A flour mill packs its flour in paper sacks and stacks them by hand, two shifts a day. It needs a floor-standing palletizing arm with a sack gripper, which takes each sack from a roller table and lays it flat on one of two pallets, a quarter turn to the left and right of the table. The mill runs the machine itself, and its own fitters repair it with hand tools. They must be able to change a motor, a bearing or a worn piece of the gripper on the spot and set the arm back to its reference without measuring equipment.

The hall is dry but full of flour dust. Nothing that touches a sack may shed rust or paint, and any grease that can escape must be food-grade. If power or air fails, the arm must stay where it is and keep hold of the sack. It works inside a fence. Its controller and drive amplifiers stand in a separate cabinet and are not part of this job.

| Item | Target or limit |
|---|---|
| Sack | 40 kg, up to 700 × 420 × 125 mm |
| Reach, turning axis to tool axis | 1980 mm nominal, ±10 mm |
| Pallets | 1200 × 1000 mm, long side across the arm, middle 1300 mm from the turning axis |
| Stack | from 150 to 1500 mm above the floor |
| Rate | 400 sacks an hour |
| Roller table | pitch 67.5 mm; gaps 20 mm wide, 80 mm deep, open at both ends |
| Floor space of the foot | 950 × 950 mm, on concrete |
| Mass, complete | 650 kg at most |
| Supply | 220 V three-phase, 6.5 kW mean; air at 6 bar |
| Tool face, for the mill's other tools | ISO 9409-1-100-6-M8 |
| Volume | 300 machines a year |

**Design reasoning**

**What the stack asks of the arm**

The hardest places are the far corner of the top layer and the near edge of the bottom one. The far sack's middle lies 1590 mm out and 250 mm aside, so 1610 mm from the turning axis. The near one lies at 1010 mm. At 400 sacks an hour I have 9 s for a cycle.

A sack always lies flat, so the tool needs only three positions and one turn. A six-axis arm would hold the tool level with two more drives at the wrist. Even at 7.8 kg each, the size of the tool's own drive, they would add 2 × 7.8 × 9.81 × 1.66 = 250 N m at the shoulder. I choose four driven axes and let two parallelograms keep the wrist level. The rear rod ties a bell crank at the elbow to the turret, and the upper rod ties the wrist to the crank.

Both arms are 900 mm between pivots. The shoulder sits 150 mm ahead of the turning axis and the tool 165 mm ahead of the wrist pivot. With the elbow open to 135°, reach is 150 + 2 × 900 × sin 67.5° + 165 = 1978 mm.

Standing on the floor, the arm would have its shoulder at 429 mm. For the far top sack the wrist pivot must be at 1885 mm, which is 1949 mm from that shoulder, and the arms are only 1800 mm long. A welded stand with faced pads lifts the shoulder by 536 mm to 965 mm. The distance drops to 1589 mm, at an elbow angle of 124°.

**Levelling without a dead point**

The upper parallelogram's short side is 266 mm forward and 173 mm up, so it goes flat with the forearm 33° above level. I stop the forearm at +15°. There the rod still has a lever of 317 × sin 18° = 98 mm about the wrist pivot. Wrist, gripper and sack, about 93 kg, pull it with 93 × 9.81 × 0.165 / 0.098 = 1.5 kN at rest. The lower limit is −100°. The near bottom sack needs −89° and the far top one +7°. The rear parallelogram's short side, 260 mm back and 140 mm up, goes flat with the lower arm 62° back. I stop that at 45°, with a lever of 295 × sin 16.7° = 85 mm and a pull of 1.8 kN.

**Torque, axis by axis**

Each axis has a servo motor with a brake, a hardened pinion and a cycloidal reducer whose own bearings carry the joint.

- Shoulder: the 93 kg at 1.663 m ask 1520 N m. With the arm's own weight I estimate 2600. The reducer is rated at 3000, and the motor gives 15.8 × 240 × 0.8 = 3030.
- Elbow: 93 × 9.81 × 0.9 = 820 N m, about 935 with the forearm, against 1320 rated.
- Turret: I limit sideways acceleration to 0.5 g with a sack. At 1.61 m that is 3.05 rad/s², and the 93 kg ask 735 N m and the arm itself, by estimate, some 250 more, against 1100 continuous and 3100 in starts and stops. Empty, a turn of 110° takes 1.6 s and peaks at 139°/s. There a sack would pull outward at 2.43² × 1.61 = 9.5 m/s², so with one I limit the turret to 80°/s: 3.1 m/s², and 1.8 s a turn.
- Tool: sack and gripper have about 5.2 kg m². Reaching 240°/s in 0.2 s takes 110 N m, against 150.

The elbow could be driven from the turret through a push rod. That would take 29 kg of motor and reducer off the elbow and save about 240 N m at the shoulder. It would also add another rod, more pivots to grease and another dead point. The shoulder has the torque, so the drive sits at the elbow.

The turret's reducer is hollow, so that cables and air rise through its middle. Its motor stands beside the axis and drives through a centre gear.

**Castings and stand**

At 300 a year, sand casting suits the hollow, bossed links, and the seats are milled afterwards. The base is grey iron. The turret, lower arm, crank and rods are ductile iron, because they take the blows of the end stops and should bend before they break. The forearm and wrist are A356 aluminium, since their weight hangs far out. There the reducers' screws stand in steel inserts. The forearm also carries the elbow's buffers; I estimate 140 MPa in it in a crash, to be tested. A356 yields at about 165 MPa in T6 but near 85 as cast, and the model names no temper: T6 must be ordered.

The stand is square tube and plate in S235. Its four pads are faced in one plane after welding, and a round and a diamond pin bring the base back to the same place after a lift. The base has openings for forks.

Polyurethane buffers stand 1° beyond the limits of shoulder, elbow and forearm slope. The turret's lug meets a sleeve on a soft 36 mm steel pin, which I expect to bend at about 90 kN. It is then replaced, and the castings stay.

**Holding a sack of flour**

Suction leaks through porous paper and draws in dust. Clamping the sides at a friction of 0.3 would take 392 / 0.6 = 650 N a side just to hold the weight, and flour gives way. So two rakes swing in under the sack from its long sides, with eight stainless tines each at the table's pitch. A tine is 12.7 mm thick and has 3.6 mm on each side in the gap. Its tip sweeps 56 mm below the sack, within the 80 mm allowed.

A 40 mm cylinder pulls each rake shut with 630 N at a lever of 122 mm, or 77 N m. Along the tines' shafts only friction holds the sack. At 0.5 g that takes 196 N, with the outward pull up to 233 N, and the weight alone gives 392 × 0.3 = 118 N. A hold-down cylinder therefore presses from above with 290 N, which raises the grip to about 290 N. Across the gripper, two guides 444 mm apart hold the sack.

The valves keep their last position and pilot check valves trap the air. What touches the sack is 304 or bare aluminium.

**Cables that turn**

Eleven leads pass through a tube of 44.45 mm bore. They lie loose over 550 mm, so ±160° twists them by 291° a metre, and the cable is bought for 360°. Four of them end at the turret's two motors. The other seven run along the arm in a braided conduit with a loop at each joint. A recoil hose feeds the gripper. It gives 550 mm, and a whole turn of the tool draws 500 mm, a margin to be tested.

**Putting together and repairing**

Base, reducer and turret are joined first and set on the stand. Then come the lower arm with both its reducers, the forearm, the wrist, the crank and rods, the harness and the gripper. Each motor comes off with four screws and brings its pinion with it; its brake goes too, so the arm is propped first. Each tine is held by two screws. A 6 mm pin through reamed holes finds the zero of every axis. Two battery cells keep the encoders' counts, and one can be changed while the other works. The pivots run on tapered roller bearings with grease nipples, and the lip farthest from each nipple lets spent food-grade grease out.

**Check against the brief**

- 40 kg sack: the standard motors have the torque for it at full reach; the certified ones are to be checked, and the castings are to be tested under load.
- Reach: met, 1978 mm.
- Pallets and stack: reach met at the near bottom and far top, and the turret's ±160° covers the 110° needed; laying is to be tested. The far row must go first, and a sack beside one already laid is let go about 180 mm up, or the opening rake pushes its neighbour.
- Rate: to be tested. Two turns and two gripper strokes take about 4.2 s and leave 4.8 s for lifting and lowering.
- Roller table: met in size, with 3.6 mm beside each tine; whether the loaded arm places the tines that closely is to be tested.
- Floor space: met, 825 × 825 mm over the feet.
- Mass: met by estimate, about 580 kg; to be weighed.
- Supply: 220 V and 6 bar met; the 6.5 kW mean is to be tested.
- Tool face: met for the screw circle, dowel, 63 mm recess and 125 mm rim. The flange needs 138 mm for its case screws, 13 mm too much for a tool that centres on the rim. So it steps down to 125 mm over the last 8 mm, and the heads of the case screws are sunk behind the step. Their holes notch about a fifth of the rim, and the rest still centres a tool. Other tools can also centre in the recess, which is 6 mm deep.
- Holding on failure: missed for a sack in a fast swing, until the turret has another brake. Brakes and check valves are fitted, but the model names no brake torque: the shoulder's must hold 2600 / 240 = 10.8 N m and the elbow's 935 / 194 = 4.8. How long the trapped air lasts is to be tested. Friction holds the sack up to 290 / 40 = 7.3 m/s² along the shafts. The brakes can stop a fast swing harder than that, and a sack lying along the swing may then slide: also to be tested. The turret's brake bears no weight, so a weaker one must keep the stop within that grip; its torque is to be worked out for every reach, with the angle through which the arm then runs on.
- Sack contact: met, with 304 and bare aluminium.
- Grease: met at the arm's pivots, and at the gripper's bought pillow blocks, which sit above the sack and are therefore ordered with food-grade grease too. Missed at the gripper's cylinders, whose rods carry some grease out above the sack, until they are ordered with food-grade grease as well. Not shown for the reducers, of which the tool's sits above the sack: their seals can weep, so a food-grade grease must be agreed with their maker.
- Repair: met for motors, tines and zeroing; changing a pivot bearing on the spot is to be tested, and how a fitter picks its shim without measuring equipment is to be worked out.
- 300 a year: the processes suit it; not costed.
- Two shifts a day: not shown; the life of reducers, bearings and cables and the castings' fatigue are to be worked out.

Some weak spots stay open. At 105°/s the shoulder motor turns at 4200 rpm, while its 5 kW and 15.8 N m belong to 3000; the others reach 3200 to 3400, also past their 3000, so top speed is for short moves only. A full-speed crash into the raised-forearm stop, with the lower arm right back, may bend the rear rod and crank; they must be inspected afterwards, and before release they must be made stronger or that buffer softer. With one anchor, a foot plate of 9.5 mm would reach about yield in the hardest brake stop. A full-speed crash into a shoulder buffer, 140 kN × 0.175 m = 24.5 kN m, would load it about twice as hard. Lest the arm tip, the foot plates are 16 mm thick, which brings the crash to 2 × (9.5 / 16)² = 0.7 of yield. The anchors are still to be worked out for it, and feet and anchors must be checked after a crash. The upper rod's screw heads pass the forearm at 5 mm, so nothing may be added there. Motors, valves, switches, sockets and the battery box with its cells are standard types, not certified for explosive dust, yet the brief's hall is full of flour dust: that need is missed. These parts must be bought certified for the mill's zone, and the motors' torque, size and weight checked again.

The turret brake, electrical parts and cylinders' grease in the model that follows are still the old ones. Build no machine until all three are changed and the anchors and the other open points are worked out.

design.py (build123d, millimetres) builds the pieces and their assembly, and ends with product, the parts list, where each made piece names the folder of its shop programs. Its other words: bodies: what moves as one, the first standing still; joins: how the copies of a body hold; joints: a tree, each at 0 in the pose drawn; stops: copies that meet at the end of a range; loops: pins that close a linkage; couples: gears, screws, belts and cables; cables: drawn only; order: each copy with the way it comes from, and how far; show: about six seconds of the product at work; stands: false if it is held, hung or bolted down; mounted: what a wall, door or bench holds; yearly: how many are made in a year; spec: the ratings, loads, sizes and flows of such a product; drives: what moves each axis; tools: tool points with their payload. Part 1 of 5:

FILE: design.py
"""Four-axis palletizer for sacks of 40 kg at 1980 mm, on a welded stand, with a two-rake gripper."""
import math
from dataclasses import dataclass
from functools import cache

from build123d import *


# ---------------------------------------------------------------- sizes: axes and links
SHOULDER_OUT, SHOULDER_UP = 150, 227  # J2 from the J1 axis and from the turret's seat
ARM = 900  # lower arm, forearm and both rods, from pivot to pivot
WRIST_OUT, WRIST_DOWN = 165, 116  # the flange from the wrist pivot
FRONT_PIN = (266, 173)  # short side of the upper parallelogram: forward, up
REAR_PIN = (260, 140)  # short side of the rear parallelogram: back, up
YAW, LEAN, ELBOW = -7, 35.5, 60  # as drawn: J1, lower arm back from upright, angle between the arms
YAW_LIMIT, LEAN_LIMITS, ELBOW_LIMITS, TOOL_LIMIT = 160, (-75, 45), (30, 135), 360
SLOPE_LIMITS, OVERRUN = (-100, 15), 1  # the forearm against the level; how far past a limit the buffers stand
ZERO_D, ZERO_LEAN = 6, -60  # the pin that finds each axis's zero: J1 and J4 straight, the elbow square, the lower arm at this lean
# Polyurethane buffers: diameter, height, stud. At full speed J2's take 1200 J in 24 mm at 140 kN, and J3's 210 J in 14 mm at 37 kN
J2_BUFFER, J3_BUFFER = (60, 50, 10), (40, 40, 8)
EDGE_BREAK = 0.4  # the chamfer on cut edges that a hand meets, unless the piece is tumbled

# ---------------------------------------------------------------- sizes: stand
STAND, STAND_HIGH = 620, 520
LEG, RAIL, TUBE_WALL, TUBE_CORNER = 66.675, 57.15, 4.76, 6  # 2 5/8 and 2 1/4 inch square tube
LOWER_RAIL_TOP = 225
TOP_THICK, FOOT_THICK, GUSSET_THICK = 12.7, 16, 9.53  # thinner feet would yield in a crash into a J2 buffer
PAD_PLATE, PAD_THICK = 19.05, 16  # the four pads are faced in one plane after welding
TOP_HOLE, VENT_D = 300, 14  # reaches the J1 grease ports; vents the legs for welding
FOOT, GUSSET_LONG, GUSSET_HIGH = 175, 100, 92
RUN_OUT_D = 18  # in the top, under the studs: the pads' drill and tap run out there
ANCHOR_AT, JACK_HOLE_AT = (385, 335), (392, 392)
STUD_AT = (268, 200)  # and mirrored about the diagonal
BASE_DOWEL_AT, BASE_DOWEL_D, DIAMOND_LAND = 234, 12, 2  # a round and a diamond pin on the diagonal
PAD_OUTLINE = [(300, 135, 10), (300, 222, 20), (222, 300, 20), (135, 300, 10), (135, 245, 10), (245, 135, 10)]

# ---------------------------------------------------------------- sizes: castings
STOCK, DRAFT = 3, 1.5  # machining stock and draft of the castings
BASE_FLANGE, BASE_TOP, BASE_SEAT, BASE_BOSS, BASE_WALL = 20, 144, 154, 90, 13
BASE_FOOT, BASE_CROWN = (255, 340, 286), (184, 297, 282)  # half axes of the cone, and its flat sides
BASE_EAR = [(294, 150, 10), (294, 218, 20), (218, 294, 20), (150, 294, 10), (150, 220), (220, 150)]
BASE_WINDOW = (150, 253, 72, 128)  # fork openings: from and to across, from and to in height
WINDOW_BLEND, RATING_PAD, RATING_UP = 4, (66, 44), 100  # round the fork openings; the blank pad for the rating plate, on the cone's front
BOX_FACE, BOX_WIDE, BOX_MIDDLE, BOX_WINDOW = 285, 260, 74, (218, 98)  # connector box at the back
# In a crash the J1 stop pin bends at about 90 kN, well under what the turret's lug and its own socket bear, and is then replaced.
STOP_RADIUS, STOP_ANGLE, STOP_PIN_D, STOP_DEEP, STOP_BOSS, STOP_SLEEVE = 194, 8, 36, 84, 104, (64, 46)
J1_ZERO = (172, -30)

DISH_FLOOR, DISH_RIM, DISH_WALL, BEAD, BEAD_TOP = 47, 126, 12, 6, 18
DISH = [(7, 195, -205, -30), (62, 197, -243, -45), (DISH_RIM, 199, -264, -62), (SHOULDER_UP, 202, -279, -92)]  # height, radius, nose, nose's corner
TAIL_NOTCH = [(-98, -1), (-98, 74, 20), (-72, 112, 30), (-38, 132, 12), (-36, 280)]  # room for the lower arm's foot and its conduit, with the arm forward
CHEEK_D, CHEEK_FACE, CHEEK_FLOOR = 266, 13, -42
J2_STOP_OUT, J2_STOP_ACROSS, J2_STOP_DOWN = 175, (33, 104), 18  # the buffers from J2; across the arm, front and back; the back one's top under J2
J2_ZERO_OUT, ZERO_LUG_OUT, ZERO_LUG_DOWN, ZERO_LUG_ACROSS = 163, 182, 53, (-43, -5)  # J2's zero pin, and the lug on the turret's nose that guides it
POST_FACE = 134  # where the rear pivot plates sit, across the arm
LEVER_FACE = 11  # where the wrist's pivot plate sits; the upper rod's screw heads pass the forearm at 5

ARM_PARTING, ARM_WALL, ARM_PAD_ANGLE = 100, 10, -57
HUB_D, HUB_FAR = 278, 165  # the lower arm at J2
HEAD_D, HEAD_FAR, STEP_FACE = 224, 144, 51  # the lower arm at J3
J3_ZERO_OUT = 134
FOLD_ROW, OPEN_STOP = 8, (770, 62, 76)  # the forearm's buffers meet the lower arm's front at this one of its rows, and a pad on its back
# along, rear, front, near, far, and where the long front bevel begins and ends
ARM_ROWS = [(-55, 112, 200, 50, 150, 180, 70), (-10, 50, 207, 34, 158, 165, 62), (55, -100, 202, 4, 161, 147, 55), (120, -38, 198, 2, 161, 149, 58),
            (180, 18, 198, 2, 160, 152, 72), (260, 28, 197, 2, 159, 153, 86), (340, 27, 190, 4, 157, 150, 88), (420, 20, 179, 7, 154, 143, 68),
            (520, 9, 165, 11, 151, 133, 60), (620, -5, 152, 14, 147, 122, 60), (720, -32, 142, 16, 142, 112, 62), (810, -72, 127, 18, 139, 98, 64), (890, -98, 106, 20, 138, 78, 66)]
ARM_ROOM = [(-70, 149, 189, 86, 130, 180, 94), (-10, 147, 196, 78, 138, 180, 88), (60, 134, 192, 40, 150, 156, 68), (125, 78, 188, 13, 151, 146, 64),
            (185, 34, 188, 12, 150, 148, 78), (260, 38, 187, 12, 149, 149, 90), (340, 37, 180, 14, 147, 145, 92), (420, 30, 169, 17, 144, 138, 76),
            (520, 19, 155, 21, 141, 128, 68), (620, 5, 142, 24, 137, 117, 70), (720, -21, 132, 26, 132, 107, 72), (778, -44, 123, 28, 130, 100, 74)]
ARM_STEP = [(462, 160), (584, 78), (678, -35)]  # the near side steps back along this arc, for the folded forearm

FOREARM_HUB_D, FOREARM_NEAR, FOREARM_FAR, FOREARM_WALL = 216, -20, 45, 8
FOREARM_END_D, FOREARM_END_WIDE = 90, 94
# along, bottom, top, near, far, and where the lower bevel begins
FOREARM_ROWS = [(-30, -96, 96, -15, 38, -70), (30, -103, 103, -36, 40, -62), (100, -97, 106, -52, 41, -66), (190, -80, 101, -48, 42, -55), (260, -70, 92, -46, 43, -45),
                (340, -62, 83, -45, 44, -35), (450, -55, 75, -45, 44, -27), (590, -50, 68, -45, 44, -24), (740, -47, 58, -44, 44, -24), (830, -44, 49, -43, 43, -23), (900, -40, 41, -42, 42, -20)]
FOREARM_CLAMPS, CLAMP_FACE = [(215, 55), (765, 0)], -51
HEEL_OUT, HEEL_ANGLE = 60, -45  # the heel of the upper rod's eye
SIDE_LUG_AT, SIDE_LUG_TILT = (408, 20), -12  # the forearm's lug that the heel comes down on
DROP_STOP_OUT, DROP_STOP_ANGLE, DROP_STOP_ACROSS = 152, 45, 122  # where the forearm's tail meets the crank's finger

WRIST_D, WRIST_RIM, WRIST_STEP, SKIRT_D, SKIRT_END = 170, 51, -36, 158, -79
EAR_D, EAR_GAP, EAR_FACE = 96, 100, 88
LEVER_WEB, LEVER_WEB_THICK = [(-56, 30), (-92, 110, 30), (-70, 147, 8), (24, WRIST_RIM), (24, 30)], 10  # braces the wrist's lever to the drum, behind the J4 motor
REGULATOR_AT, WRIST_CLAMP_AT, COIL_GUIDE_AT, FAIRLEAD_UP = (-8, 8), (88, 0), (24, -26), -50

CRANK_NEAR, CRANK_FAR, CRANK_HUB_D = 158, 186, 112
HAUNCH_LONG, HAUNCH_DEEP = 125, 22  # the crank's arms thicken towards their bosses, where the rods pull beside them
ROD_THICK, ROD_POCKET = 34, 11
UPPER_ROD_DEEP, UPPER_POCKET, UPPER_POCKET_PITCH = 44, (128, 28), 150
REAR_ROD_DEEP, REAR_ROD_BOW, REAR_POCKETS = 56, 62, [(0.08, 0.41), (0.55, 0.92)]

# ---------------------------------------------------------------- sizes: pivots
BOSS_D, BOSS_LONG, PIN_D, PIN_LAND = 72, 45, 42, 38
EYE_GAP, EYE_WIDE, EYE_SEAL, EYE_SEAL_D = 3, 50, 10, 52  # EYE_SEAL: from the eye's inner face to its first cone
UPPER_ROD_NEAR = LEVER_FACE + BOSS_LONG + EYE_GAP
RISE_ACROSS = UPPER_ROD_NEAR + EYE_WIDE / 2  # the upper rod's middle
REAR_ROD_NEAR = POST_FACE + BOSS_LONG + EYE_GAP
LONG_BOSS = CRANK_FAR - (UPPER_ROD_NEAR + EYE_WIDE + EYE_GAP)
PLATE_THICK, PLATE_PCD, PIN_PCD, END_PCD, RING_PCD, RING_THICK = 9, 57, 29, 16, 63.5, 6
SMALL_BEARING, CRANK_BEARING = (30, 55, 17, 13), (50, 80, 20, 15.5)  # 32006 and 32010 of ISO 355: bore, outside, width, the cup's width
CUP_SPACER, CENTRE_BEARING = 3, (60, 78, 10)  # between a pair's cups, so that the cones stand apart; 6812
CRANK_SPACER_BORE, CRANK_SPACER = 72, 5  # the abutment of a 32010's cup, and room for the two cages, which stand out of the cups
WRIST_CAP_D, WRIST_CAP_PCD, CRANK_CAP_PCD, CRANK_END_PCD = 84, 70, 96, 30
COVER_THICK, COVER_SPIGOT = 11, 9
TIGHT = 0.03  # the inner rings on the centre gear, and the base's pins in their pads
TUBE_D, TUBE_BORE, TUBE_TOP, GEAR_BORE = 50, 44.45, 60, 54  # cable tube and centre gear of J1
ARM_SLEEVE, FOREARM_SLEEVE, MOTOR_CABLES = 26, 21, 30  # the braided conduit up to the elbow and beyond it; the bundle of J1 and J2
HOLDER_SCREWS = [(-34, 0), (34, 0)]  # the conduit's holders in the lower arm
GUIDE_BORE, LONG_STUD, SHORT_STUD = 32, 65, 30  # the rings that conduit and tubes slide in, and how far they stand off their seats
GUARD_THICK, GUARD_PCD = 12, 149
FLANGE_D, FLANGE_RIM, FLANGE_PCD, FLANGE_RECESS = 138, (125, 8), 100, 63  # ISO 9409-1-100-6-M8; FLANGE_RIM: diameter and length

# ---------------------------------------------------------------- sizes: gripper
ADAPTER, ADAPTER_THICK = (220, 170), 15.88
POST, POST_AT, BEAM_TOP = 25.4, 70, -74
BEAM_WIDE, BEAM_HIGH, BEAM_LONG, BEAM_AT = 30, 60, 840, 95  # 30 x 60 profile, slot 8
BEAM_BOTTOM = BEAM_TOP - BEAM_HIGH
SHAFT_D, SHAFT_AT, SHAFT_DROP = 20, 201, 33
PILLOW_LONG, PILLOW_SCREWS, PILLOW_FOOT, PILLOW_WASHER = 125, 97, 13, 1.6
TINES, TINE_PITCH, TINE_THICK = 8, 67.5, 12.7
TINE_OUTLINE = [(30, -55), (30, -185, 10), (-116, -195, 1.5), (-116, -190, 1.5), (16, -171, 6), (16, -55)]
TINE_BACK, RAKE_RAIL, RAKE_RAILS_AT = 30, (500, 20, 6.35), (-65, -137)
SWING_AT, SWING_BACK, BUSH_D, BUSH_HUB = 2.5 * TINE_PITCH, 55, 32, 54
RAKE_DRAWN, RAKE_SWING = 10, 60  # degrees open as drawn, and the whole swing
LEVER, LEVER_LEAN, LEVER_BOW = 127, 10, 17  # its length, how far it leans inward when the rake is shut, and how far its neck stands back for the clevis
CLEVIS, CLEVIS_SLOT, CLEVIS_LONG, LEVER_EYE = 12, 24, 48, 11.8  # rod clevis ISO 8140 M12 x 1.25: pin, and from it to the slot's floor and to the nut
CYLINDER_LONG, ROD_OUT, ROD_NUT = 205, 30, 6  # ISO 15552, bore 40, stroke 100: the body, the rod's shoulder before it, the lock nut
TRUNNION_AT, TRUNNION_UP, TRUNNION_SPAN, TRUNNION_FOOT = 428, 64, 63.5, 343  # next to the rear cap, so that the cylinder's tail stays under the forearm
PLATE_STOCK, SHEET, BEND_RADIUS = 7.94, 3.04, 4
CROSS_PLATE, CROSS_AT, CROSS_SCREWS = (280, 100), 318, 60
PRESS_PLATE, PRESS_DOWN, PRESS_STROKE = (220, 200, 4.76), -184, 75
SACK = (700, 420, 125)
GUIDE_THICK, GUIDE_RADIUS, GUIDE_TOP, GUIDE_BRACKETS_AT = 4.76, 6, -202, 61
BRACKET_THICK, BRACKET_RADIUS, BRACKET_WIDE = 7.94, 12, 36  # a guide's brackets, between a tine and a pillow block; they hold the sack in an emergency stop
GUIDE_PLAY, GUIDE_SETTING = 12, 12  # between a guide and the sack, and how far its slots let it come in
GUIDE_STRAIGHT, GUIDE_FLARE, FLARE_ANGLE = 45, 36, 25
GUIDE_BACK, TINE_ROOM, FINGER_TIP = 12, 4, 12  # a comb: its flared, rounded fingers hang between the shut tines
TUBE_CLIP_AT, TUBE_CLIP_EYE = (-100, 0), -24
STOP_AT, STOP_TILT, STOP_HOLES = 356, 36, 51

# ---------------------------------------------------------------- sizes: screws
# The arm's cap screws are class 12.9. Every screw gets thread locker, and those that reach a grease room get thread sealant.
PITCH = {3: 0.5, 4: 0.7, 5: 0.8, 6: 1.0, 8: 1.25, 10: 1.5, 12: 1.75, 16: 2.0}
TAP_DRILL = {3: 2.5, 4: 3.3, 5: 4.2, 6: 5.0, 8: 6.8, 10: 8.5, 12: 10.2, 16: 14.0}
CLEAR = {3: 3.4, 4: 4.5, 5: 5.5, 6: 6.6, 8: 9.0, 10: 11.0, 12: 13.5, 16: 17.5}
HEAD = {3: 5.5, 4: 7, 5: 8.5, 6: 10, 8: 13, 10: 16, 12: 18}
INSERT = {8: (12, 15), 12: (16, 22)}  # steel thread inserts in aluminium: outer thread, length
SINK = {4: 8, 5: 9.525, 6: 11.113, 8: 14.287, 10: 17.5, 12: 19.5}


# ---------------------------------------------------------------- sizes: drives (inside
@dataclass(frozen=True)
class Motor:
    """AC servo motor with brake and absolute encoder, on a square flange."""
    square: int
    long: int
    spigot: int
    pcd: int
    screw: int
    shaft: int
    shaft_long: int
    key: int
    hub: int  # the pinion's hub, and the outside of its lip seal
    seal: int
    grams: int


@dataclass(frozen=True)
class Drive:
    """A cycloidal reducer with its motor. z = 0 is the carrier's face; the motor stands above it, the reducer hangs below."""
    motor: Motor
    motor_at: int
    flange_d: int
    body_d: int
    carrier_d: int
    long: int
    flange: tuple  # from and to, under the carrier's face
    case_screws: tuple  # thread, count, circle
    carrier_screws: tuple  # thread, length, circle, angles within a group
    module: float
    sun: int
    spur: int
    cranks: int
    pins: int
    grams: int
    rated: int  # N m for its catalogue life; it bears 2.5 times that in starts and stops


BIG_MOTOR = Motor(130, 292, 110, 145, 8, 24, 50, 8, 40, 55, 18500)
MID_MOTOR = Motor(130, 245, 110, 145, 8, 24, 50, 8, 40, 55, 14000)
SMALL_MOTOR = Motor(80, 156, 70, 90, 6, 19, 35, 6, 32, 47, 3600)
J1 = Drive(MID_MOTOR, 78, 320, 262, 240, 100, (24, 48), (12, 12, 292), (12, 100, 200, (-14, 0, 14)), 2, 36, 36, 3, 52, 37000, 1240)
J2 = Drive(BIG_MOTOR, 120, 280, 236, 222, 125, (25, 62), (10, 16, 258), (12, 130, 184, (-21, -7, 7, 21)), 1.25, 18, 72, 3, 60, 35000, 3000)
J3 = Drive(MID_MOTOR, 86, 221, 186, 174, 92, (32, 62), (8, 16, 204), (12, 90, 140, (-20, 0, 20)), 1.25, 18, 50, 3, 70, 15000, 1320)
J4 = Drive(SMALL_MOTOR, 48, 136, 110, 104, 62, (24, 42), (6, 8, 122), (8, 65, 72, (-26, 0, 26)), 1, 18, 36, 2, 40, 4200, 180)
J1_MODULE, J1_PINION, J1_WHEEL, J1_WHEEL_AT = 2, 27, 73, (13, 26)
J1_MOTOR_OUT, J1_MOTOR_ANGLE = J1_MODULE * (J1_PINION + J1_WHEEL) / 2, -45
J2_CARRIER, J3_CARRIER, J4_CARRIER = -8, 16, -32  # the carriers' faces: across the arm, and under the wrist pivot
J3_MOTOR_ANGLE = 140
J2_ROOM, J3_ROOM, J4_ROOM = (106, 0), (84, 114), (48, 0)
# Each gear room is greased through its cover or flange, with the outlet on the motor's side open, so that the grease passes the whole reducer.
J1_OUTLET, J2_OUTLET, J3_OUTLET, J4_OUTLET = (62, 60), 72, 44, (105, -14)  # radius and angle; over the carrier's face; angle and height
SPUR_AT, SUN_AT, BACKLASH = (-14, -4), (-15, -3), 0.12


# ---------------------------------------------------------------- sketches and features that recur
def polar(radius, angle):
    return radius * math.cos(math.radians(angle)), radius * math.sin(math.radians(angle))


def bolt_circle(d, count, start=0):
    return [polar(d / 2, start + 360 * k / count) for k in range(count)]


def grid(wide, high):
    return [(x * wide / 2, y * high / 2) for x in (-1, 1) for y in (-1, 1)]


def flip(plane):
    return Plane(plane.origin, plane.x_dir, -plane.z_dir)


def at(x, y, z, up=1):
    """A plane across Z through a point, looking up (1) or down (-1)."""
    return Plane((x, y, z), (1, 0, 0), (0, 0, up))


def outline(points, plane=Plane.XY):
    """A face through corners (x, y) or (x, y, radius); a negative radius is a chamfer."""
    corners, runs = [Vector(*p[:2]) for p in points], []
    for k, (point, corner) in enumerate(zip(points, corners)):
        a, b = (corners[k - 1] - corner).normalized(), (corners[(k + 1) % len(points)] - corner).normalized()
        radius, half = point[2] if len(point) > 2 else 0, math.radians(a.get_angle(b)) / 2
        back = radius / math.tan(half) if radius > 0 else -radius
        middle = [corner + (a + b).normalized() * (radius / math.sin(half) - radius)] if radius > 0 else []
        runs.append([corner + a * back, *middle, corner + b * back] if radius else [corner])
    edges = []
    for run, following in zip(runs, runs[1:] + runs[:1]):
        if len(run) > 1:
            edges.append(Edge.make_three_point_arc(*run) if len(run) == 3 else Edge.make_line(*run))
        edges.append(Edge.make_line(run[-1], following[0]))
    face = Face(Wire(edges))
    return plane.from_local_coords(face if face.normal_at().Z > 0 else -face)


def panel(wide, high, radius, plane=Plane.XY):
    return outline([(x * wide / 2, y * high / 2, radius) for x, y in ((-1, -1), (1, -1), (1, 1), (-1, 1))], plane)


def profile(points):
    """Half a round piece's section, as (radius, z), to be revolved about Z."""
    return outline(points, Plane.XZ)


def spun(points, plane=Plane.XY):
    return plane.from_local_coords(Solid.revolve(profile(points), 360, Axis.Z))


def rod(d, z0, z1, plane=Plane.XY):
    return Solid.make_cylinder(d / 2, z1 - z0, plane.offset(z0))


def block(x0, x1, y0, y1, z0, z1):
    return Solid.make_box(x1 - x0, y1 - y0, z1 - z0, at(x0, y0, z0))


def lean_in(length):
    return abs(length) * math.tan(math.radians(DRAFT))


def drum(d, z0, z1, parting, plane=Plane.XY, edge=3):
    """A cast boss, widest at the parting."""
    waist = [(d / 2, parting)] if z0 < parting < z1 else []
    return spun([(0, z0), (d / 2 - lean_in(z0 - parting), z0, edge), *waist, (d / 2 - lean_in(z1 - parting), z1, edge), (0, z1)], plane)


def drafted(face, amount, taper=DRAFT):
    return Solid.extrude_taper(face, face.normal_at() * amount, taper) if amount > 0 else Solid.extrude_taper(-face, face.normal_at() * amount, taper)


def pocket(face, amount, radius=3):
    """A cast pocket: steep draft, and a fillet round its floor."""
    solid = drafted(face, amount, 10)
    return solid.fillet(radius, solid.faces().sort_by(Axis(face.center(), face.normal_at() * amount))[-1].edges())


def eased(rows, count):
    """Rows at even steps, on curves that pass through the given ones and never overshoot them."""
    rates = [[(v - u) / (b[0] - a[0]) for u, v in zip(a, b)] for a, b in zip(rows, rows[1:])]
    slopes = [rates[0], *([2 * p * q / (p + q) if p * q > 0 else 0 for p, q in zip(a, b)] for a, b in zip(rates, rates[1:])), rates[-1]]
    for i in range(count):
        x = rows[0][0] + (rows[-1][0] - rows[0][0]) * i / (count - 1)
        k = max(j for j in range(len(rows) - 1) if rows[j][0] <= x)
        h = rows[k + 1][0] - rows[k][0]
        t = (x - rows[k][0]) / h
        yield [(1 + 2 * t) * (1 - t) ** 2 * a + t * (1 - t) ** 2 * h * p + t * t * (3 - 2 * t) * b + t * t * (t - 1) * h * q
               for a, b, p, q in zip(rows[k], rows[k + 1], slopes[k], slopes[k + 1])]


def gear(module, teeth, plane=Plane.XY):
    """Involute teeth of 20 degrees, the first on the X axis."""
    pitch = module * teeth / 2
    base, tip, root = pitch * math.cos(math.radians(20)), pitch + module, pitch - 1.25 * module
    involute = lambda r: math.degrees(math.tan(a := math.acos(min(base / r, 1))) - a)
    half = lambda r: math.degrees((math.pi * module / 2 - BACKLASH) / (2 * pitch)) + involute(pitch) - involute(r)
    radii, edges = [root + (tip - root) * k / 5 for k in range(6)], []
    for k in range(teeth):
        middle, step = 360 * k / teeth, 360 / teeth
        rise, fall = ([Vector(polar(r, middle + side * half(r))) for r in radii[::-side]] for side in (-1, 1))
        edges += [Edge.make_spline(rise), Edge.make_line(rise[-1], fall[0]), Edge.make_spline(fall), Edge.make_line(fall[-1], polar(root, middle + step - half(root)))]
    return plane.from_local_coords(Face(Wire(edges)))


def meshing(angle, turned, teeth, other):
    """How far a gear is turned that stands toward angle from one that is turned so far."""
    return angle + 180 + 180 / other - (turned - angle) * teeth / other


@dataclass(frozen=True)
class Facing:
    """A milled face: a diameter, or (wide, high) with the cutter's corners, round a hole of diameter inner."""
    name: str
    plane: Plane
    size: object
    inner: float = 0

    def solids(self):
        if isinstance(self.size, tuple):
            return [Solid.extrude(panel(*self.size, 9.525, self.plane), self.plane.z_dir * (STOCK + 2))]
        return [rod(self.size, 0, STOCK + 2, self.plane)]


@dataclass(frozen=True)
class Seat:
    """A stepped bore under a face: (diameter, depth, fits) for each step, round a hole of diameter inner. A step that fits has a lead-in, so wide and so many degrees off the axis."""
    name: str
    plane: Plane
    steps: list
    inner: float = 0
    lead: float = 0.8
    slope: float = 45

    def solids(self):
        points, top = [(0, 0)], 0
        for d, depth, fits in self.steps:
            points += [(d / 2 + self.lead, -top), (d / 2, -top - self.lead / math.tan(math.radians(self.slope)))] if fits else [(d / 2, -top)]
            points.append((d / 2, -depth))
            top = depth
        return [spun([*points, (0, -top)], self.plane)]


@dataclass(frozen=True)
class Holes:
    """Holes under a face: drilled, reamed or tapped (d is then the thread), through or blind, with a counterbore (diameter, depth) or a lead-in."""
    name: str
    plane: Plane
    points: list
    d: float
    depth: float
    how: str = "drill"
    through: bool = False
    sink: tuple = None
    lead: float = 0

    @property
    def drilled(self):
        """How deep the drill's full diameter goes."""
        return self.depth + (0 if self.through else {"tap": 2 * PITCH.get(self.d, 0), "ream": 1.5, "drill": 0}[self.how])

    def solids(self):
        pilot = TAP_DRILL[self.d] if self.how == "tap" else self.d - 0.2 * (self.how == "ream")
        mouth = [(self.d / 2 + self.lead, 0), (self.d / 2, -self.lead)] if self.lead else [(self.d / 2, 0)]
        points = [(0, 0), (self.sink[0] / 2, 0), (self.sink[0] / 2, -self.sink[1]), (self.d / 2, -self.sink[1])] if self.sink else [(0, 0), *mouth]
        points.append((self.d / 2, -self.depth))
        if self.drilled > self.depth:
            points += [(pilot / 2, -self.depth), (pilot / 2, -self.drilled)]
        points.append((0, -self.drilled - (0 if self.through else 0.182 * pilot)))
        return [spun(points, self.plane.shift_origin(self.plane.from_local_coords(p))) for p in self.points]

    def places(self):
        """Where the screws' heads bear."""
        return [self.plane.location * Pos(*p, -self.sink[1] if self.sink else 0) for p in self.points]


def tapped(name, plane, points, thread, depth, through=False):
    return Holes(name, plane, points, thread, depth, "tap", through)


def clearance(name, plane, points, thread, depth, sunk=0):
    return Holes(name, plane, points, CLEAR[thread], depth, through=True, sink=(SINK[thread], sunk) if sunk else None)


def machine(cuts):
    """Takes the machined features out of the part that is being built."""
    for cut in cuts:
        add(cut.solids(), mode=Mode.SUBTRACT)


def one(builder):
    """The builder's single solid, about its own origin."""
    (solid,) = builder.part.solids()
    return solid


# ---------------------------------------------------------------- stand
LEG_LONG = STAND_HIGH - TOP_THICK - FOOT_THICK
RAIL_LONG = STAND - 2 * LEG
STUDS = [STUD_AT, STUD_AT[::-1]]


def square_tube(side, long):
    with BuildPart() as tube:
        with BuildSketch():
            RectangleRounded(side, side, TUBE_CORNER)
            RectangleRounded(side - 2 * TUBE_WALL, side - 2 * TUBE_WALL, TUBE_CORNER - TUBE_WALL, mode=Mode.SUBTRACT)
        extrude(amount=long)
    return one(tube)


@cache
def make_leg():
    return square_tube(LEG, LEG_LONG)


@cache
def make_rail():
    return square_tube(RAIL, RAIL_LONG)


def stand_top_cuts():
    return [Holes("vents", at(0, 0, TOP_THICK), grid(STAND - LEG, STAND - LEG), VENT_D, TOP_THICK, through=True, lead=EDGE_BREAK)]


@cache
def make_stand_top():
    with BuildPart() as top:
        with BuildSketch():
            RectangleRounded(STAND, STAND, 6)
            Circle(TOP_HOLE / 2, mode=Mode.SUBTRACT)
            with PolarLocations(0, 4), Locations(STUDS):
                Circle(RUN_OUT_D / 2, mode=Mode.SUBTRACT)
        extrude(amount=TOP_THICK)
        machine(stand_top_cuts())
    return one(top)


FOOT_MIDDLE = STAND / 2 - LEG - 6 + FOOT / 2


@cache
def make_foot():
    with BuildPart() as foot:
        with BuildSketch():
            RectangleRounded(FOOT, FOOT, 4)
            with Locations([(x - FOOT_MIDDLE, y - FOOT_MIDDLE) for x, y in (ANCHOR_AT, ANCHOR_AT[::-1])]):
                Circle(9, mode=Mode.SUBTRACT)
            with Locations([(JACK_HOLE_AT[0] - FOOT_MIDDLE, JACK_HOLE_AT[1] - FOOT_MIDDLE)]):
                Circle(5, mode=Mode.SUBTRACT)
        extrude(amount=FOOT_THICK)
    return one(foot)


@cache
def make_gusset():
    with BuildPart() as gusset:
        extrude(outline([(0, 0, -8), (GUSSET_LONG, 0), (GUSSET_LONG, 5), (5, GUSSET_HIGH), (0, GUSSET_HIGH)]), GUSSET_THICK)
    return one(gusset)


def pad_cuts():
    top, middle = at(0, 0, PAD_THICK), (PAD_OUTLINE[0][0] + PAD_OUTLINE[0][1]) / 2
    return [Facing("top", at(middle, middle, PAD_THICK), (170, 170)), tapped("studs", top, STUDS, 16, PAD_THICK, True),
            Holes("dowel", top, [(BASE_DOWEL_AT, BASE_DOWEL_AT)], BASE_DOWEL_D, PAD_THICK, "ream", True)]


@cache
def make_pad():
    with BuildPart() as pad:
        extrude(outline(PAD_OUTLINE), PAD_PLATE)
        machine(pad_cuts())
    return one(pad)


# ---------------------------------------------------------------- seats that every drive and pivot has
def carrier_points(drive):
    _, _, circle, spread = drive.carrier_screws
    return [polar(circle / 2, 360 * (k + 0.5) / drive.cranks + a) for k in range(drive.cranks) for a in spread]


def case_points(drive):
    _, count, circle = drive.case_screws
    return bolt_circle(circle, count, 180 / count)


def carrier_grip(drive):
    """From a carrier screw's head to the carrier's face."""
    thread, long, _, _ = drive.carrier_screws
    return long - round(1.6 * thread)


def carrier_holes(drive, plane):
    """In iron they take the screws; in the aluminium of forearm and wrist, steel inserts."""
    thread = drive.carrier_screws[0]
    if drive in (J3, J4):
        outer, long = INSERT[thread]
        return tapped("carrier inserts", flip(plane), carrier_points(drive), outer, long + 1.5 * PITCH[outer])
    return tapped("carrier screws", flip(plane), carrier_points(drive), thread, round(1.6 * thread + 1.7 * PITCH[thread]))


def radial(radius, angle, z, plane=Plane.XY):
    """A plane that looks outward from a plane's Z axis."""
    return Plane(plane.location * Plane((*polar(radius, angle), z), (0, 0, 1), (*polar(1, angle), 0)).location)


def outlet(plane, wall):
    return tapped("grease outlet", plane, [(0, 0)], 8, wall, True)


def nipple_cuts(plane, wall):
    """A flush nipple's thread, and its way into the bearings."""
    return [tapped("nipple", plane, [(0, 0)], 6, 6), Holes("grease way", plane, [(0, 0)], 3, wall + 1, through=True)]


def buffer_hole(plane, size):
    return tapped("buffer", plane, [(0, 0)], size[2], 1.5 * size[2])


def stud_hole(plane, through=False):
    """For a ring or clamp on a stud."""
    return tapped("ring stud", plane, [(0, 0)], 8, 14, through)


def side_seat(point, angle, lean=1):
    """A seat on a side face that looks toward angle, and whose draft leans it toward +Z (1) or -Z (-1)."""
    return Plane(point, (*polar(1, angle - 90), 0), (*polar(1, angle), lean * lean_in(1)))


def seat_corner(seat, along, z=0, back=0):
    """A corner of the outline, at the parting z, of the lug that has this seat."""
    foot = seat.origin + seat.y_dir * ((z - seat.origin.Z) / seat.y_dir.Z)
    return tuple(foot + seat.x_dir * along - Vector(0, 0, 1).cross(seat.x_dir) * back)[:2]


def zero_hole(plane, depth, through=False):
    return Holes("zero pin", plane, [(0, 0)], ZERO_D, depth, "ream", through)


def cup_set_back(bearing):
    """From a tapered roller bearing's large face to its cup."""
    return bearing[2] - bearing[3]


def pair_wide(bearing):
    return 2 * bearing[2] + (CRANK_SPACER if bearing == CRANK_BEARING else CUP_SPACER)


def seal_depth(motor):
    return motor.square // 5


def motor_cuts(drive, plane, face):
    """Flange face, spigot, lip seal and screws of a motor."""
    motor, top = drive.motor, plane.offset(drive.motor_at)
    return [*([Facing("motor face", top, face, motor.spigot - 2 * STOCK)] if face else []),
            Seat("motor spigot and seal", top, [(motor.spigot, 7, True), (motor.seal, seal_depth(motor), True)], motor.hub + 4),
            tapped("motor screws", top, bolt_circle(motor.pcd, 4, 45), motor.screw, 2 * motor.screw)]


def pad_half(drive, z):
    return drive.motor.square / 2 + 3 + lean_in(drive.motor_at - z)


def motor_pad(drive, plane, foot):
    """The square cast pad under a motor."""
    side = 2 * pad_half(drive, foot)
    return drafted(panel(side, side, 12, plane.offset(foot)), drive.motor_at + STOCK - foot)


def pinion_room(drive, plane, d, wide=0):
    """The cored room round a pinion, wider beyond the carrier's screws."""
    top, neck, over_screws = drive.motor_at - seal_depth(drive.motor) - 8, drive.motor.hub / 2 + 2, 2.8 * drive.carrier_screws[0]
    wall = [(d / 2, over_screws, 3), (wide / 2, over_screws, 5), (wide / 2, top, 5)] if wide else [(d / 2 - lean_in(top), top, 4)]
    return spun([(0, -STOCK - 1), (d / 2, -STOCK - 1), *wall, (neck, top), (neck, drive.motor_at), (0, drive.motor_at)], plane)


def boss_cuts(plane, long, name):
    """A pivot pin's bore, and the face and screws of its plate."""
    return [Facing(name + " face", plane, BOSS_D + 8, PIN_D - 2 * STOCK), Seat(name + " bore", plane, [(PIN_D, long + 1, True)], PIN_D - 2 * STOCK),
            tapped(name + " plate screws", plane, bolt_circle(PLATE_PCD, 6, 30), 5, 11)]


def eye_cuts(plane, name):
    """A rod's eye from its outer face: the cups of two tapered roller bearings, the inner lip seal, and a nipple just behind that seal."""
    side = Plane(plane.origin - plane.z_dir * (EYE_WIDE - EYE_SEAL - 1) + Vector(0, BOSS_D / 2 + 1, 0), (1, 0, 0), (0, 1, 0))
    return [Facing(name + " face", plane, BOSS_D + 8, 44),
            Seat(name + " bore", plane, [(SMALL_BEARING[1], EYE_WIDE - EYE_SEAL - cup_set_back(SMALL_BEARING), True), (EYE_SEAL_D, EYE_WIDE - 0.5, False)], 44),
            Seat(name + " mouth", flip(plane.offset(-EYE_WIDE)), [(EYE_SEAL_D + 2, 1, False)], 44),
            tapped(name + " ring screws", plane, bolt_circle(RING_PCD, 6), 4, 8), *nipple_cuts(side, (BOSS_D + 2 - EYE_SEAL_D) / 2)]


# ---------------------------------------------------------------- base
STOP_PLANE = Plane((*polar(STOP_RADIUS, STOP_ANGLE), BASE_SEAT), (*polar(1, STOP_ANGLE), 0), (0, 0, 1))
BOX_PLANE = Plane((BOX_FACE, 0, BOX_MIDDLE), (0, 1, 0), (1, 0, 0))
BOX_SCREWS = grid(BOX_WIDE - 20, 100)
BASE_COVER_PCD, BASE_COVER_D = 284, 301
BASE_DOWELS = [(side * BASE_DOWEL_AT, side * BASE_DOWEL_AT) for side in (1, -1)]
BASE_STUDS = [(sx * x, sy * y) for x, y in STUDS for sx in (1, -1) for sy in (1, -1)]


def base_plan(z, inset):
    """The cone's outline at a height: an ellipse with two flat sides."""
    a, b, flat = (p + (q - p) * (z - BASE_FLANGE) / (BASE_TOP - BASE_FLANGE) - inset for p, q in zip(BASE_FOOT, BASE_CROWN))
    corner = math.degrees(math.asin(flat / b))
    front, back = (Edge.make_spline([(side * a * math.cos(t), b * math.sin(t), z) for t in (math.radians(corner * k / 6) for k in range(-6, 7))]) for side in (-1, 1))
    return Face(Wire([back, Edge.make_line(back @ 1, front @ 1), front, Edge.make_line(front @ 0, back @ 0)]))


@cache
def base_skin():
    with BuildPart() as skin:
        loft([base_plan(10, 0), base_plan(BASE_TOP, 0)], ruled=True)
        fillet(skin.edges().group_by(Axis.Z)[-1], 6)
        a, b, flat = BASE_FOOT
        foot = [(a + 16, -120, 200), (a + 16, 120, 200), (215, 240), (150, flat + 3), (-150, flat + 3), (-215, 240), (-a - 16, 120, 200), (-a - 16, -120, 200),
                (-215, -240), (-150, -flat - 3), (150, -flat - 3), (215, -240)]
        add(drafted(outline(foot, at(0, 0, -STOCK)), BASE_FLANGE + STOCK - 1))
        add([drafted(outline(BASE_EAR, at(0, 0, -STOCK)), BASE_FLANGE + STOCK + 1.5).rotate(Axis.Z, 90 * k) for k in range(4)])
        add(drum(J1.flange_d + 2, BASE_TOP - 8, BASE_SEAT + STOCK, BASE_TOP - 8, edge=0))
        add(drafted(outline([(150, -BOX_WIDE / 2 - 4), (BOX_FACE + STOCK + 2, -BOX_WIDE / 2 - 4, 8), (BOX_FACE + STOCK + 2, BOX_WIDE / 2 + 4, 8), (150, BOX_WIDE / 2 + 4)], at(0, 0, -STOCK)), BASE_TOP + STOCK - 2))
        add(drafted(outline([(-50, -68, 8), (10, -68, 30), (STOP_BOSS / 2, -24, 30), (STOP_BOSS / 2, STOP_BOSS / 2, 48), (-50, STOP_BOSS / 2, 8)], STOP_PLANE.offset(-20)), 20 + STOCK))  # takes the stop pin and the zero pin
        run, rise = BASE_FOOT[0] - BASE_CROWN[0], BASE_TOP - BASE_FLANGE
        front = Plane((run * (RATING_UP - BASE_FLANGE) / rise - BASE_FOOT[0], 0, RATING_UP), (0, -1, 0), (-rise, 0, run))
        loft([panel(RATING_PAD[0] + 6, RATING_PAD[1] + 18, 6, front.offset(-3)), panel(*RATING_PAD, 3, front.offset(1.5))], ruled=True)
    return one(skin)


@cache
def base_room():
    """The hollow, with its four fork openings and the connectors' window."""
    with BuildPart() as room:
        loft([base_plan(BASE_FLANGE, BASE_WALL + 1), base_plan(BASE_TOP - 16, BASE_WALL + 1)], ruled=True)
        extrude(base_plan(BASE_FLANGE, BASE_WALL + 1), BASE_FLANGE + STOCK, dir=(0, 0, -1))
        y0, y1, z0, z1 = BASE_WINDOW
        for side in (1, -1):
            extrude(outline([(side * y0, z0, 14), (side * (y1 + 14), z0, 14), (side * y1, z1 - 3, 10), (side * y0, z1 - 3, 14)], Plane.YZ), 300, both=True)
        extrude(panel(*BOX_WINDOW, 8, BOX_PLANE.offset(10)), -30)
        extrude(panel(BOX_WIDE - 24, BOX_WINDOW[1] + 8, 12, BOX_PLANE.offset(-18)), -110)
        add([drum(J1.flange_d + 2, BASE_BOSS - STOCK, BASE_TOP, BASE_TOP), drum(STOP_BOSS, -STOP_DEEP - 16, 0, 0, STOP_PLANE)], mode=Mode.SUBTRACT)
        add(rod(J1.flange_d + 10, BASE_FLANGE, BASE_BOSS - STOCK))  # the cover passes the stop pin's boss
    return one(room)


def base_cuts():
    top, under = at(0, 0, BASE_SEAT), at(0, 0, BASE_BOSS, -1)
    raw = J1.body_d - 2 * STOCK
    return [Facing("foot", at(0, 0, 0, -1), (610, 610)), Facing("cover face", under, J1.flange_d + 6, raw),
            Seat("lead-in for the cover's O-ring", under, [(J1.body_d, 7, True)], raw, 1.2, 30), tapped("cover screws", under, bolt_circle(BASE_COVER_PCD, 8), 6, 12),
            Holes("dowels", at(0, 0, 0, -1), [(x, -y) for x, y in BASE_DOWELS], BASE_DOWEL_D, 13, "ream", lead=1),
            Facing("reducer face", top, 2 * STOP_RADIUS + STOP_BOSS + 14, raw), Seat("reducer spigot", top, [(J1.body_d, BASE_SEAT - BASE_BOSS + 1, True)], raw),
            tapped("case screws", top, case_points(J1), 12, 24), zero_hole(at(*J1_ZERO, BASE_SEAT), 12),
            Seat("stop pin", STOP_PLANE, [(STOP_PIN_D, STOP_DEEP, True)]), tapped("stop screw", STOP_PLANE.offset(-STOP_DEEP), [(0, 0)], 8, 16, True),
            Holes("studs", at(0, 0, BASE_FLANGE + 2), BASE_STUDS, CLEAR[16], BASE_FLANGE + 2, through=True, sink=(34, 2)),
            Facing("connector face", BOX_PLANE, (BOX_WIDE + 34, 190), BOX_WINDOW[1]), tapped("connector plate screws", BOX_PLANE, BOX_SCREWS, 6, 10)]


@cache
def base_casting():
    with BuildPart() as casting:
        add(base_skin())
        add(base_room(), mode=Mode.SUBTRACT)
        cone = [face for face in casting.faces().filter_by(GeomType.BSPLINE) if face.bounding_box().max.Z > BASE_TOP - 10]
        fillet([edge for face in cone for wire in face.inner_wires() if abs(wire.center().Y) > BASE_WINDOW[0] for edge in wire.edges()], WINDOW_BLEND)
    return one(casting)


@cache
def make_base():
    with BuildPart() as base:
        add(base_casting())
        machine(base_cuts())
    return one(base)


# ---------------------------------------------------------------- turret (X back, Y across the arm, Z up)
J1_PLANE = Plane((0, 0, 0), (*polar(1, J1_MOTOR_ANGLE), 0), (0, 0, 1))
J1_MOTOR_PLANE = J1_PLANE.shift_origin((*polar(J1_MOTOR_OUT, J1_MOTOR_ANGLE), 0))
J2_PLANE = Plane((-SHOULDER_OUT, J2_CARRIER, SHOULDER_UP), (0, 0, -1), (0, -1, 0))
CHEEK = Plane((-SHOULDER_OUT, 0, SHOULDER_UP), (1, 0, 0), (0, 1, 0))
POST_PLANE = Plane((REAR_PIN[0] - SHOULDER_OUT, POST_FACE, SHOULDER_UP + REAR_PIN[1]), (1, 0, 0), (0, -1, 0))
# The lower arm's foot runs against the first when the arm leans forward, and a lug on its hub comes down on the second
SHOULDER_BUFFERS = [Plane((J2_BUFFER[1] - SHOULDER_OUT, J2_STOP_ACROSS[0], SHOULDER_UP - J2_STOP_OUT), (0, 1, 0), (-1, 0, 0)),
                    at(J2_STOP_OUT - SHOULDER_OUT, J2_STOP_ACROSS[1], SHOULDER_UP - J2_STOP_DOWN - J2_BUFFER[1])]
TURRET_CLAMPS = [Plane((-20, 160, DISH_FLOOR + 3), (0, -1, 0), (0, 0, 1)), Plane((146, 44, DISH_FLOOR + 3), (*polar(1, 150), 0), (0, 0, 1))]  # the arm's conduit, the motors' cables
RIB_ANGLE = -103


def dish_plan(z, radius, nose, corner, inset=0):
    """The turret's outline at a height: round, drawn out to a nose under the shoulder."""
    radius, nose, side, trim = radius - inset, nose + inset, -6 + z / 60, -135 + inset - z / 40
    join, far = Vector(*polar(radius, -112), z), Vector(trim, math.sqrt(radius ** 2 - trim ** 2), z)
    flank = Edge.make_spline([(nose, side, z), (nose + 4 + inset / 4, corner, z), join], [(0, -1, 0), (*polar(1, -22), 0)])
    return Face(Wire([flank, Edge.make_three_point_arc(join, (radius, 0, z), far), Edge.make_line(far, (trim, side, z)), Edge.make_line((trim, side, z), (nose, side, z))]))


@cache
def turret_skin():
    """The outside, with the dish still full."""
    with BuildPart() as skin:
        loft([dish_plan(*row) for row in DISH])
        sweep_down = [(-87, SHOULDER_UP + 1), (-92, 175, 120), (-120, DISH_RIM, 45), (-260, DISH_RIM), (-260, SHOULDER_UP + 1)]
        extrude(outline(sweep_down, Plane.YZ.offset(-300)), 600, mode=Mode.SUBTRACT)
        add(block(-SHOULDER_OUT, 260, -260, 260, DISH_RIM, 300), mode=Mode.SUBTRACT)
        add(block(-260, 25, -1, 260, DISH_FLOOR, 300), mode=Mode.SUBTRACT)
        loft([dish_plan(z, DISH[0][1], DISH[0][2] - 10, DISH[0][3] - 4, lean_in(BEAD_TOP - z) - BEAD) for z in (DISH[0][0], BEAD_TOP)])
        add(drafted(outline([*TAIL_NOTCH, (-200, 280), (-200, TAIL_NOTCH[0][1])], at(0, 0, 0)), DISH_FLOOR + 1), mode=Mode.SUBTRACT)
        flat = POST_FACE + BOSS_LONG + 5  # the far side lies on this flat to be machined
        extrude(outline([(flat - lean_in(BEAD_TOP), 0), (260, 0), (260, 300), (flat, 300), (flat, BEAD_TOP)], Plane.YZ.offset(-300)), 600, mode=Mode.SUBTRACT)
        with BuildPart() as cheek:
            add(drum(CHEEK_D, -110, CHEEK_FACE, -20, CHEEK))
            split(bisect_by=Plane((-SHOULDER_OUT, -66, SHOULDER_UP), z_dir=(-0.16, 1, -0.08)), keep=Keep.TOP)
        add(drum(J1.carrier_d + 24, -4 - STOCK, BEAD_TOP, BEAD_TOP, edge=0))
        add(drum(90, 1, 12, 12, J1_MOTOR_PLANE))  # the floor of the J1 pinion's room
        add(drafted(panel(30, 44, 6, Plane((*polar(STOP_RADIUS - 6, 180 + STOP_ANGLE), 12), (*polar(1, STOP_ANGLE), 0), (0, 0, -1))), 45))  # J1 stop lug
        x, z, (near, far) = -SHOULDER_OUT - ZERO_LUG_OUT, SHOULDER_UP - ZERO_LUG_DOWN, ZERO_LUG_ACROSS
        extrude(outline([(x, z, 2), (x, z - 10, 4), (-250, 100), (-250, z)], Plane.XZ.offset(-near)), far - near, dir=(0, 1, 0))
        x, _, z = POST_PLANE.origin
        extrude(outline([(30, 20), (135, 20), (165, 110, 60), (x + 28, z), (x - 28, z), (30, 130, 200)], Plane.XZ.offset(-POST_FACE - 6)), -32)
        add(drum(BOSS_D, -BOSS_LONG, STOCK, -BOSS_LONG / 2, POST_PLANE))
        split(bisect_by=Plane.XY.offset(z + BOSS_D / 2 - 2.5), keep=Keep.BOTTOM)  # it stands on this flat for the first cut
    return one(skin)


@cache
def turret_room():
    """The dish and the cheek's recess, round the web that carries the shoulder."""
    with BuildPart() as room:
        loft([dish_plan(*row, DISH_WALL) for row in (DISH[0], DISH[1], DISH[2], (SHOULDER_UP + 2, *DISH[3][1:]))])
        add(block(-300, 300, -300, 300, 0, DISH_FLOOR), mode=Mode.SUBTRACT)
        add(rod(CHEEK_D - 22, -120, CHEEK_FLOOR, CHEEK) & block(-400, 0, -200, 0, SHOULDER_UP - 6, 400))
        add([block(-300, -50, CHEEK_FLOOR, -1, 0, 300), block(-300, 25, -1, 300, 0, 300), rod(CHEEK_D + 0.5, CHEEK_FLOOR, 30, CHEEK), block(25, 200, POST_FACE + 6, 200, 0, 300)], mode=Mode.SUBTRACT)
        extrude(panel(72, 30, 14, Plane.YZ.offset(170)).translate((0, 6, DISH_FLOOR + 20)), 40)  # the motors' conduits pass here
    return room.part

@cache
def turret_casting():
    with BuildPart() as casting:
        add(turret_skin())
        add(turret_room(), mode=Mode.SUBTRACT)
        add(motor_pad(J2, J2_PLANE, J2_CARRIER - CHEEK_FLOOR - 2))
        add([pocket(panel(44, 92, 6, radial(pad_half(J2, 80) + 1, angle, 80, J2_PLANE)), -6, 2) for angle in (90, 270)], mode=Mode.SUBTRACT)  # sunk panels in the pad's sides
        add(motor_pad(J1, J1_MOTOR_PLANE, DISH_FLOOR - 2))
        add(drafted(panel(78, 12, 4, Plane((-SHOULDER_OUT - 37, CHEEK_FLOOR + 1, SHOULDER_UP + 84), (1, 0, 0), (0, -1, 0))), 4, 10))  # the ledge in the cheek's recess
        rib = Plane((0, 0, 0), (*polar(1, RIB_ANGLE), 0), (*polar(1, RIB_ANGLE - 90), 0))
        extrude(outline([(150, BEAD_TOP - 2), (199, BEAD_TOP - 2), (204, DISH_RIM + 1, 3), (150, DISH_RIM + 1, 10)], rib), 6, both=True)
        add([drum(80, DISH_FLOOR - 2, DISH_FLOOR + 3 + STOCK, 0, edge=0), *(drum(24, -8, 0, -8, plane, 0) for plane in TURRET_CLAMPS)])
        (x, y, z), r = SHOULDER_BUFFERS[0].origin, J2_BUFFER[0] / 2 + 2
        extrude(outline([(x, 10), (x, z + r, 3), (x + 20, z + r, 20), (x + 58, DISH_FLOOR - 2), (x + 58, DISH_FLOOR - 8), (x + 8, DISH_FLOOR - 8), (x + 8, 10)], Plane.XZ.offset(4)), y + r + 4, dir=(0, 1, 0))
        x, y, z = SHOULDER_BUFFERS[1].origin
        extrude(outline([(x - r + 2, z, 2), (x - r + 2, z - 14, 4), (x, z - 50, 30), (x, DISH_FLOOR - 2), (x + 55, DISH_FLOOR - 2), (x + r, z, 3)], Plane.XZ.offset(r - y)), POST_FACE + 8 + r - y, dir=(0, 1, 0))
        add(pinion_room(J2, J2_PLANE, *J2_ROOM), mode=Mode.SUBTRACT)
    return one(casting)


def turret_cuts():
    under, floor, cheek = at(0, 0, -4, -1), at(0, 0, DISH_FLOOR + 3), CHEEK.offset(CHEEK_FACE)
    wheel_room, motor_top = J1_MODULE * (J1_WHEEL + 2) + 6, J1_MOTOR_PLANE.offset(J1.motor_at)
    up, back = polar(J2_ZERO_OUT, ZERO_LEAN + ARM_PAD_ANGLE)
    shoulder_zero = Plane((back - SHOULDER_OUT, ZERO_LUG_ACROSS[0], SHOULDER_UP + up), (1, 0, 0), (0, -1, 0))
    return [Facing("carrier rim", under, J1.carrier_d + 30, wheel_room - 2 * STOCK),
            Seat("J1 carrier, wheel room, bearing and seal", under, [(J1.carrier_d, 4, True), (wheel_room, 32, False), (CENTRE_BEARING[1], 42.3, True), (65, 51, True), (TUBE_D + 4, 58, False)], TUBE_D - 2),
            carrier_holes(J1, J1_PLANE),
            Facing("J1 motor face", motor_top, (146, 146), J1.motor.spigot - 2 * STOCK),
            Seat("J1 motor spigot and pinion room", motor_top, [(J1.motor.spigot, 7, True), (66, J1.motor_at - 9, False)], 60),
            motor_cuts(J1, J1_MOTOR_PLANE, 0)[1],
            Seat("J2 carrier", cheek, [(J2.body_d + 6, CHEEK_FACE - J2_CARRIER - 4, False), (J2.carrier_d, CHEEK_FACE - J2_CARRIER, True)], J2_ROOM[0] - 2),
            carrier_holes(J2, J2_PLANE), *motor_cuts(J2, J2_PLANE, (146, 146)), *boss_cuts(POST_PLANE, BOSS_LONG, "rear pivot"),
            *(buffer_hole(plane, J2_BUFFER) for plane in SHOULDER_BUFFERS), *(tapped("clamp", plane, [(0, 0)], 6, 12) for plane in TURRET_CLAMPS),
            outlet(at(*polar(*J1_OUTLET), DISH_FLOOR), 20), outlet(radial(pad_half(J2, J2_OUTLET), 180, J2_OUTLET, J2_PLANE), 20),
            zero_hole(at(*J1_ZERO, DISH_FLOOR), DISH_FLOOR - DISH[0][0], True), zero_hole(shoulder_zero, ZERO_LUG_ACROSS[1] - ZERO_LUG_ACROSS[0], True)]


@cache
def make_turret():
    with BuildPart() as turret:
        add(turret_casting())
        machine(turret_cuts())
    return one(turret)


# ---------------------------------------------------------------- lower arm (X along it, Y to its back, Z across)
HUB_NEAR, HEAD_NEAR = J2_CARRIER + J2.flange[1], J3_CARRIER + J3.flange[1]  # where the reducers' flanges bear
HUB_COVER_PCD, HEAD_COVER_PCD = 260, 207
HUB_BORE, HEAD_BORE = J2.body_d + 6, J3.body_d + 6
# With the arm on a J2 buffer, X points from the axis to that buffer
FOOT_STOP, HUB_STOP = (Plane((0, 0, 0), (*polar(1, angle), 0), (0, 0, 1)) for angle in (180 - LEAN_LIMITS[0] + OVERRUN, 90 - LEAN_LIMITS[1] - OVERRUN))
ARM_CLAMP_SEAT = side_seat((812, -131, 76), -110, -1)  # holds the conduit inboard of the bell crank
HOLDER_PLANES = [Plane((ARM_ROWS[0][0], -169, 108), (0, 0, 1), (-1, 0, 0)), at(600, -75, 152)]  # where the conduit goes in and out
ARM_RECESS = at(732, -100, STEP_FACE)


def arm_section(x, rear, front, near, far, bevel_from, bevel_to):
    corners = [(front, ARM_PARTING), (front - lean_in(ARM_PARTING - bevel_to), bevel_to, 8), (bevel_from, near, 8), (rear + 14, near, 6), (rear + lean_in(ARM_PARTING - near), near + 14, 6),
               (rear, ARM_PARTING), (rear + lean_in(far - ARM_PARTING), far - 12, 6), (rear + 12, far, 6), (front - 14, far, 6), (front - lean_in(far - ARM_PARTING), far - 14, 6)]
    return outline([(-y, *rest) for y, *rest in corners], Plane.YZ.offset(x))


def arm_step(wall=0):
    """What the near side gives up to the folded forearm."""
    def edge(z, back):
        a, b, c = (Vector(x - back, -y + 0.8 * back, z) for x, y in ARM_STEP)
        corners = [c, c + Vector(40, 120), Vector(1100, 200, z), Vector(1100, -260, z), a + Vector(-130, -70), a]
        return Face(Wire([Edge.make_three_point_arc(a, b, c), *(Edge.make_line(p, q) for p, q in zip(corners, corners[1:]))]))
    return Solid.make_loft([edge(STEP_FACE + wall, wall).outer_wire(), edge(-5, wall + 12).outer_wire()], True)


def foot_pad():
    """The raised pad beside the conduit's mouth. Its end meets the front J2 buffer, and it runs out into the arm's bevel."""
    seat = side_seat(FOOT_STOP.from_local_coords((J2_STOP_OUT, 0, J2_STOP_ACROSS[0])), 90 - LEAN_LIMITS[0] + OVERRUN, -1)
    top, near, r = 76, ARM_ROWS[3][3], J2_BUFFER[0] / 2
    pad = drafted(outline([seat_corner(seat, r + 8, top), (*seat_corner(seat, -r, top), 4), (-15, -204, 60), (60, -199), (60, -130)], at(0, 0, top)), near - top)
    return pad.split(Plane((-22, -172, near), z_dir=(-0.5, 0.12, 1)))


def hub_lug():
    """Comes down on the back J2 buffer."""
    outer, face, r = J2_STOP_OUT + J2_BUFFER[0] / 2, J2_STOP_DOWN, J2_BUFFER[0] / 2
    section = outline([(HUB_D / 2 - 50, face - 112), (outer, face - 30, 12), (outer, face, 4), (outer - 2 * r - 3, face, 10), (HUB_D / 2 - 14, face + 36)], HUB_STOP.offset(ARM_PARTING))
    return [drafted(section, z - ARM_PARTING) for z in (HUB_NEAR + 3, J2_STOP_ACROSS[1] + r + 2)]


@cache
def lower_arm_skin():
    with BuildPart() as skin:
        loft([arm_section(*row) for row in eased(ARM_ROWS, 24)])
        add(drafted(panel(40, 52, 6, Plane((*polar(J2_ZERO_OUT, ARM_PAD_ANGLE), 40), (1, 0, 0), (0, 0, -1))), 40))  # takes the zero pin
        r, top = J2_BUFFER[0] / 2 + 3, J2_STOP_ACROSS[0] + J2_BUFFER[0] / 2 + 3
        notch = outline([(J2_STOP_OUT - r, 0), (220, 0), (220, top), (J2_STOP_OUT - r, top, r)], Plane(FOOT_STOP.y_dir, FOOT_STOP.x_dir, -FOOT_STOP.y_dir))
        extrude(notch, 40, dir=-FOOT_STOP.y_dir, mode=Mode.SUBTRACT)  # room for the front J2 buffer
        add(foot_pad())
        add(drafted(panel(14, 36, 3, Plane((*polar(156, -22), 8), (*polar(1, -22), 0), (0, 0, -1))), 10))  # the low boss over the turret's cheek
        add(arm_step(), mode=Mode.SUBTRACT)
        for seat, start, end, back in ((side_seat(OPEN_STOP, 90, -1), -J3_BUFFER[0] / 2 - 4, 46, 32), (ARM_CLAMP_SEAT, -11, 11, 18)):  # pads for a J3 buffer and for the stud clamp
            corners = [(*seat_corner(seat, along, ARM_PARTING, deep), 3) for along, deep in ((start, 0), (end, 0), (end, back), (start, back))]
            add(drafted(outline(corners, at(0, 0, ARM_PARTING)), STEP_FACE + 2 - ARM_PARTING))
        add([drum(J2.flange_d + 8, -10, HUB_NEAR - STOCK, -10, edge=0), drum(J3.flange_d + 9, 30, HEAD_NEAR - STOCK, 30, at(ARM, 0, 0), 0)], mode=Mode.SUBTRACT)  # the reducers' flanges lie here
        add(pocket(panel(30, 62, 6, ARM_RECESS.offset(-1)), 9, 2), mode=Mode.SUBTRACT)
        add([drum(HUB_D + 4, HUB_NEAR - STOCK, HUB_FAR + STOCK, ARM_PARTING, edge=0), drum(HEAD_D + 2, HEAD_NEAR - STOCK, HEAD_FAR + STOCK, ARM_PARTING, at(ARM, 0, 0), 0)])
        add(hub_lug())
        add(drafted(panel(96, 56, 10, HOLDER_PLANES[1].offset(-14)), 14))
    return one(skin)


def lower_arm_windows():
    """The near and front windows, and two on the far side, of which the upper lets the conduit out."""
    return [drafted(panel(82, 56, 14, at(420, -93, 35, -1)), 48, 3), drafted(panel(82, 56, 14, at(250, -110, 130)), 50, 3),
            drafted(panel(48, 42, 14, HOLDER_PLANES[1].offset(-30)), 50, 3), Solid.extrude(panel(66, 32, 15, Plane.XZ.offset(180)).translate((64, 0, ARM_PARTING)), (0, -42, 0))]
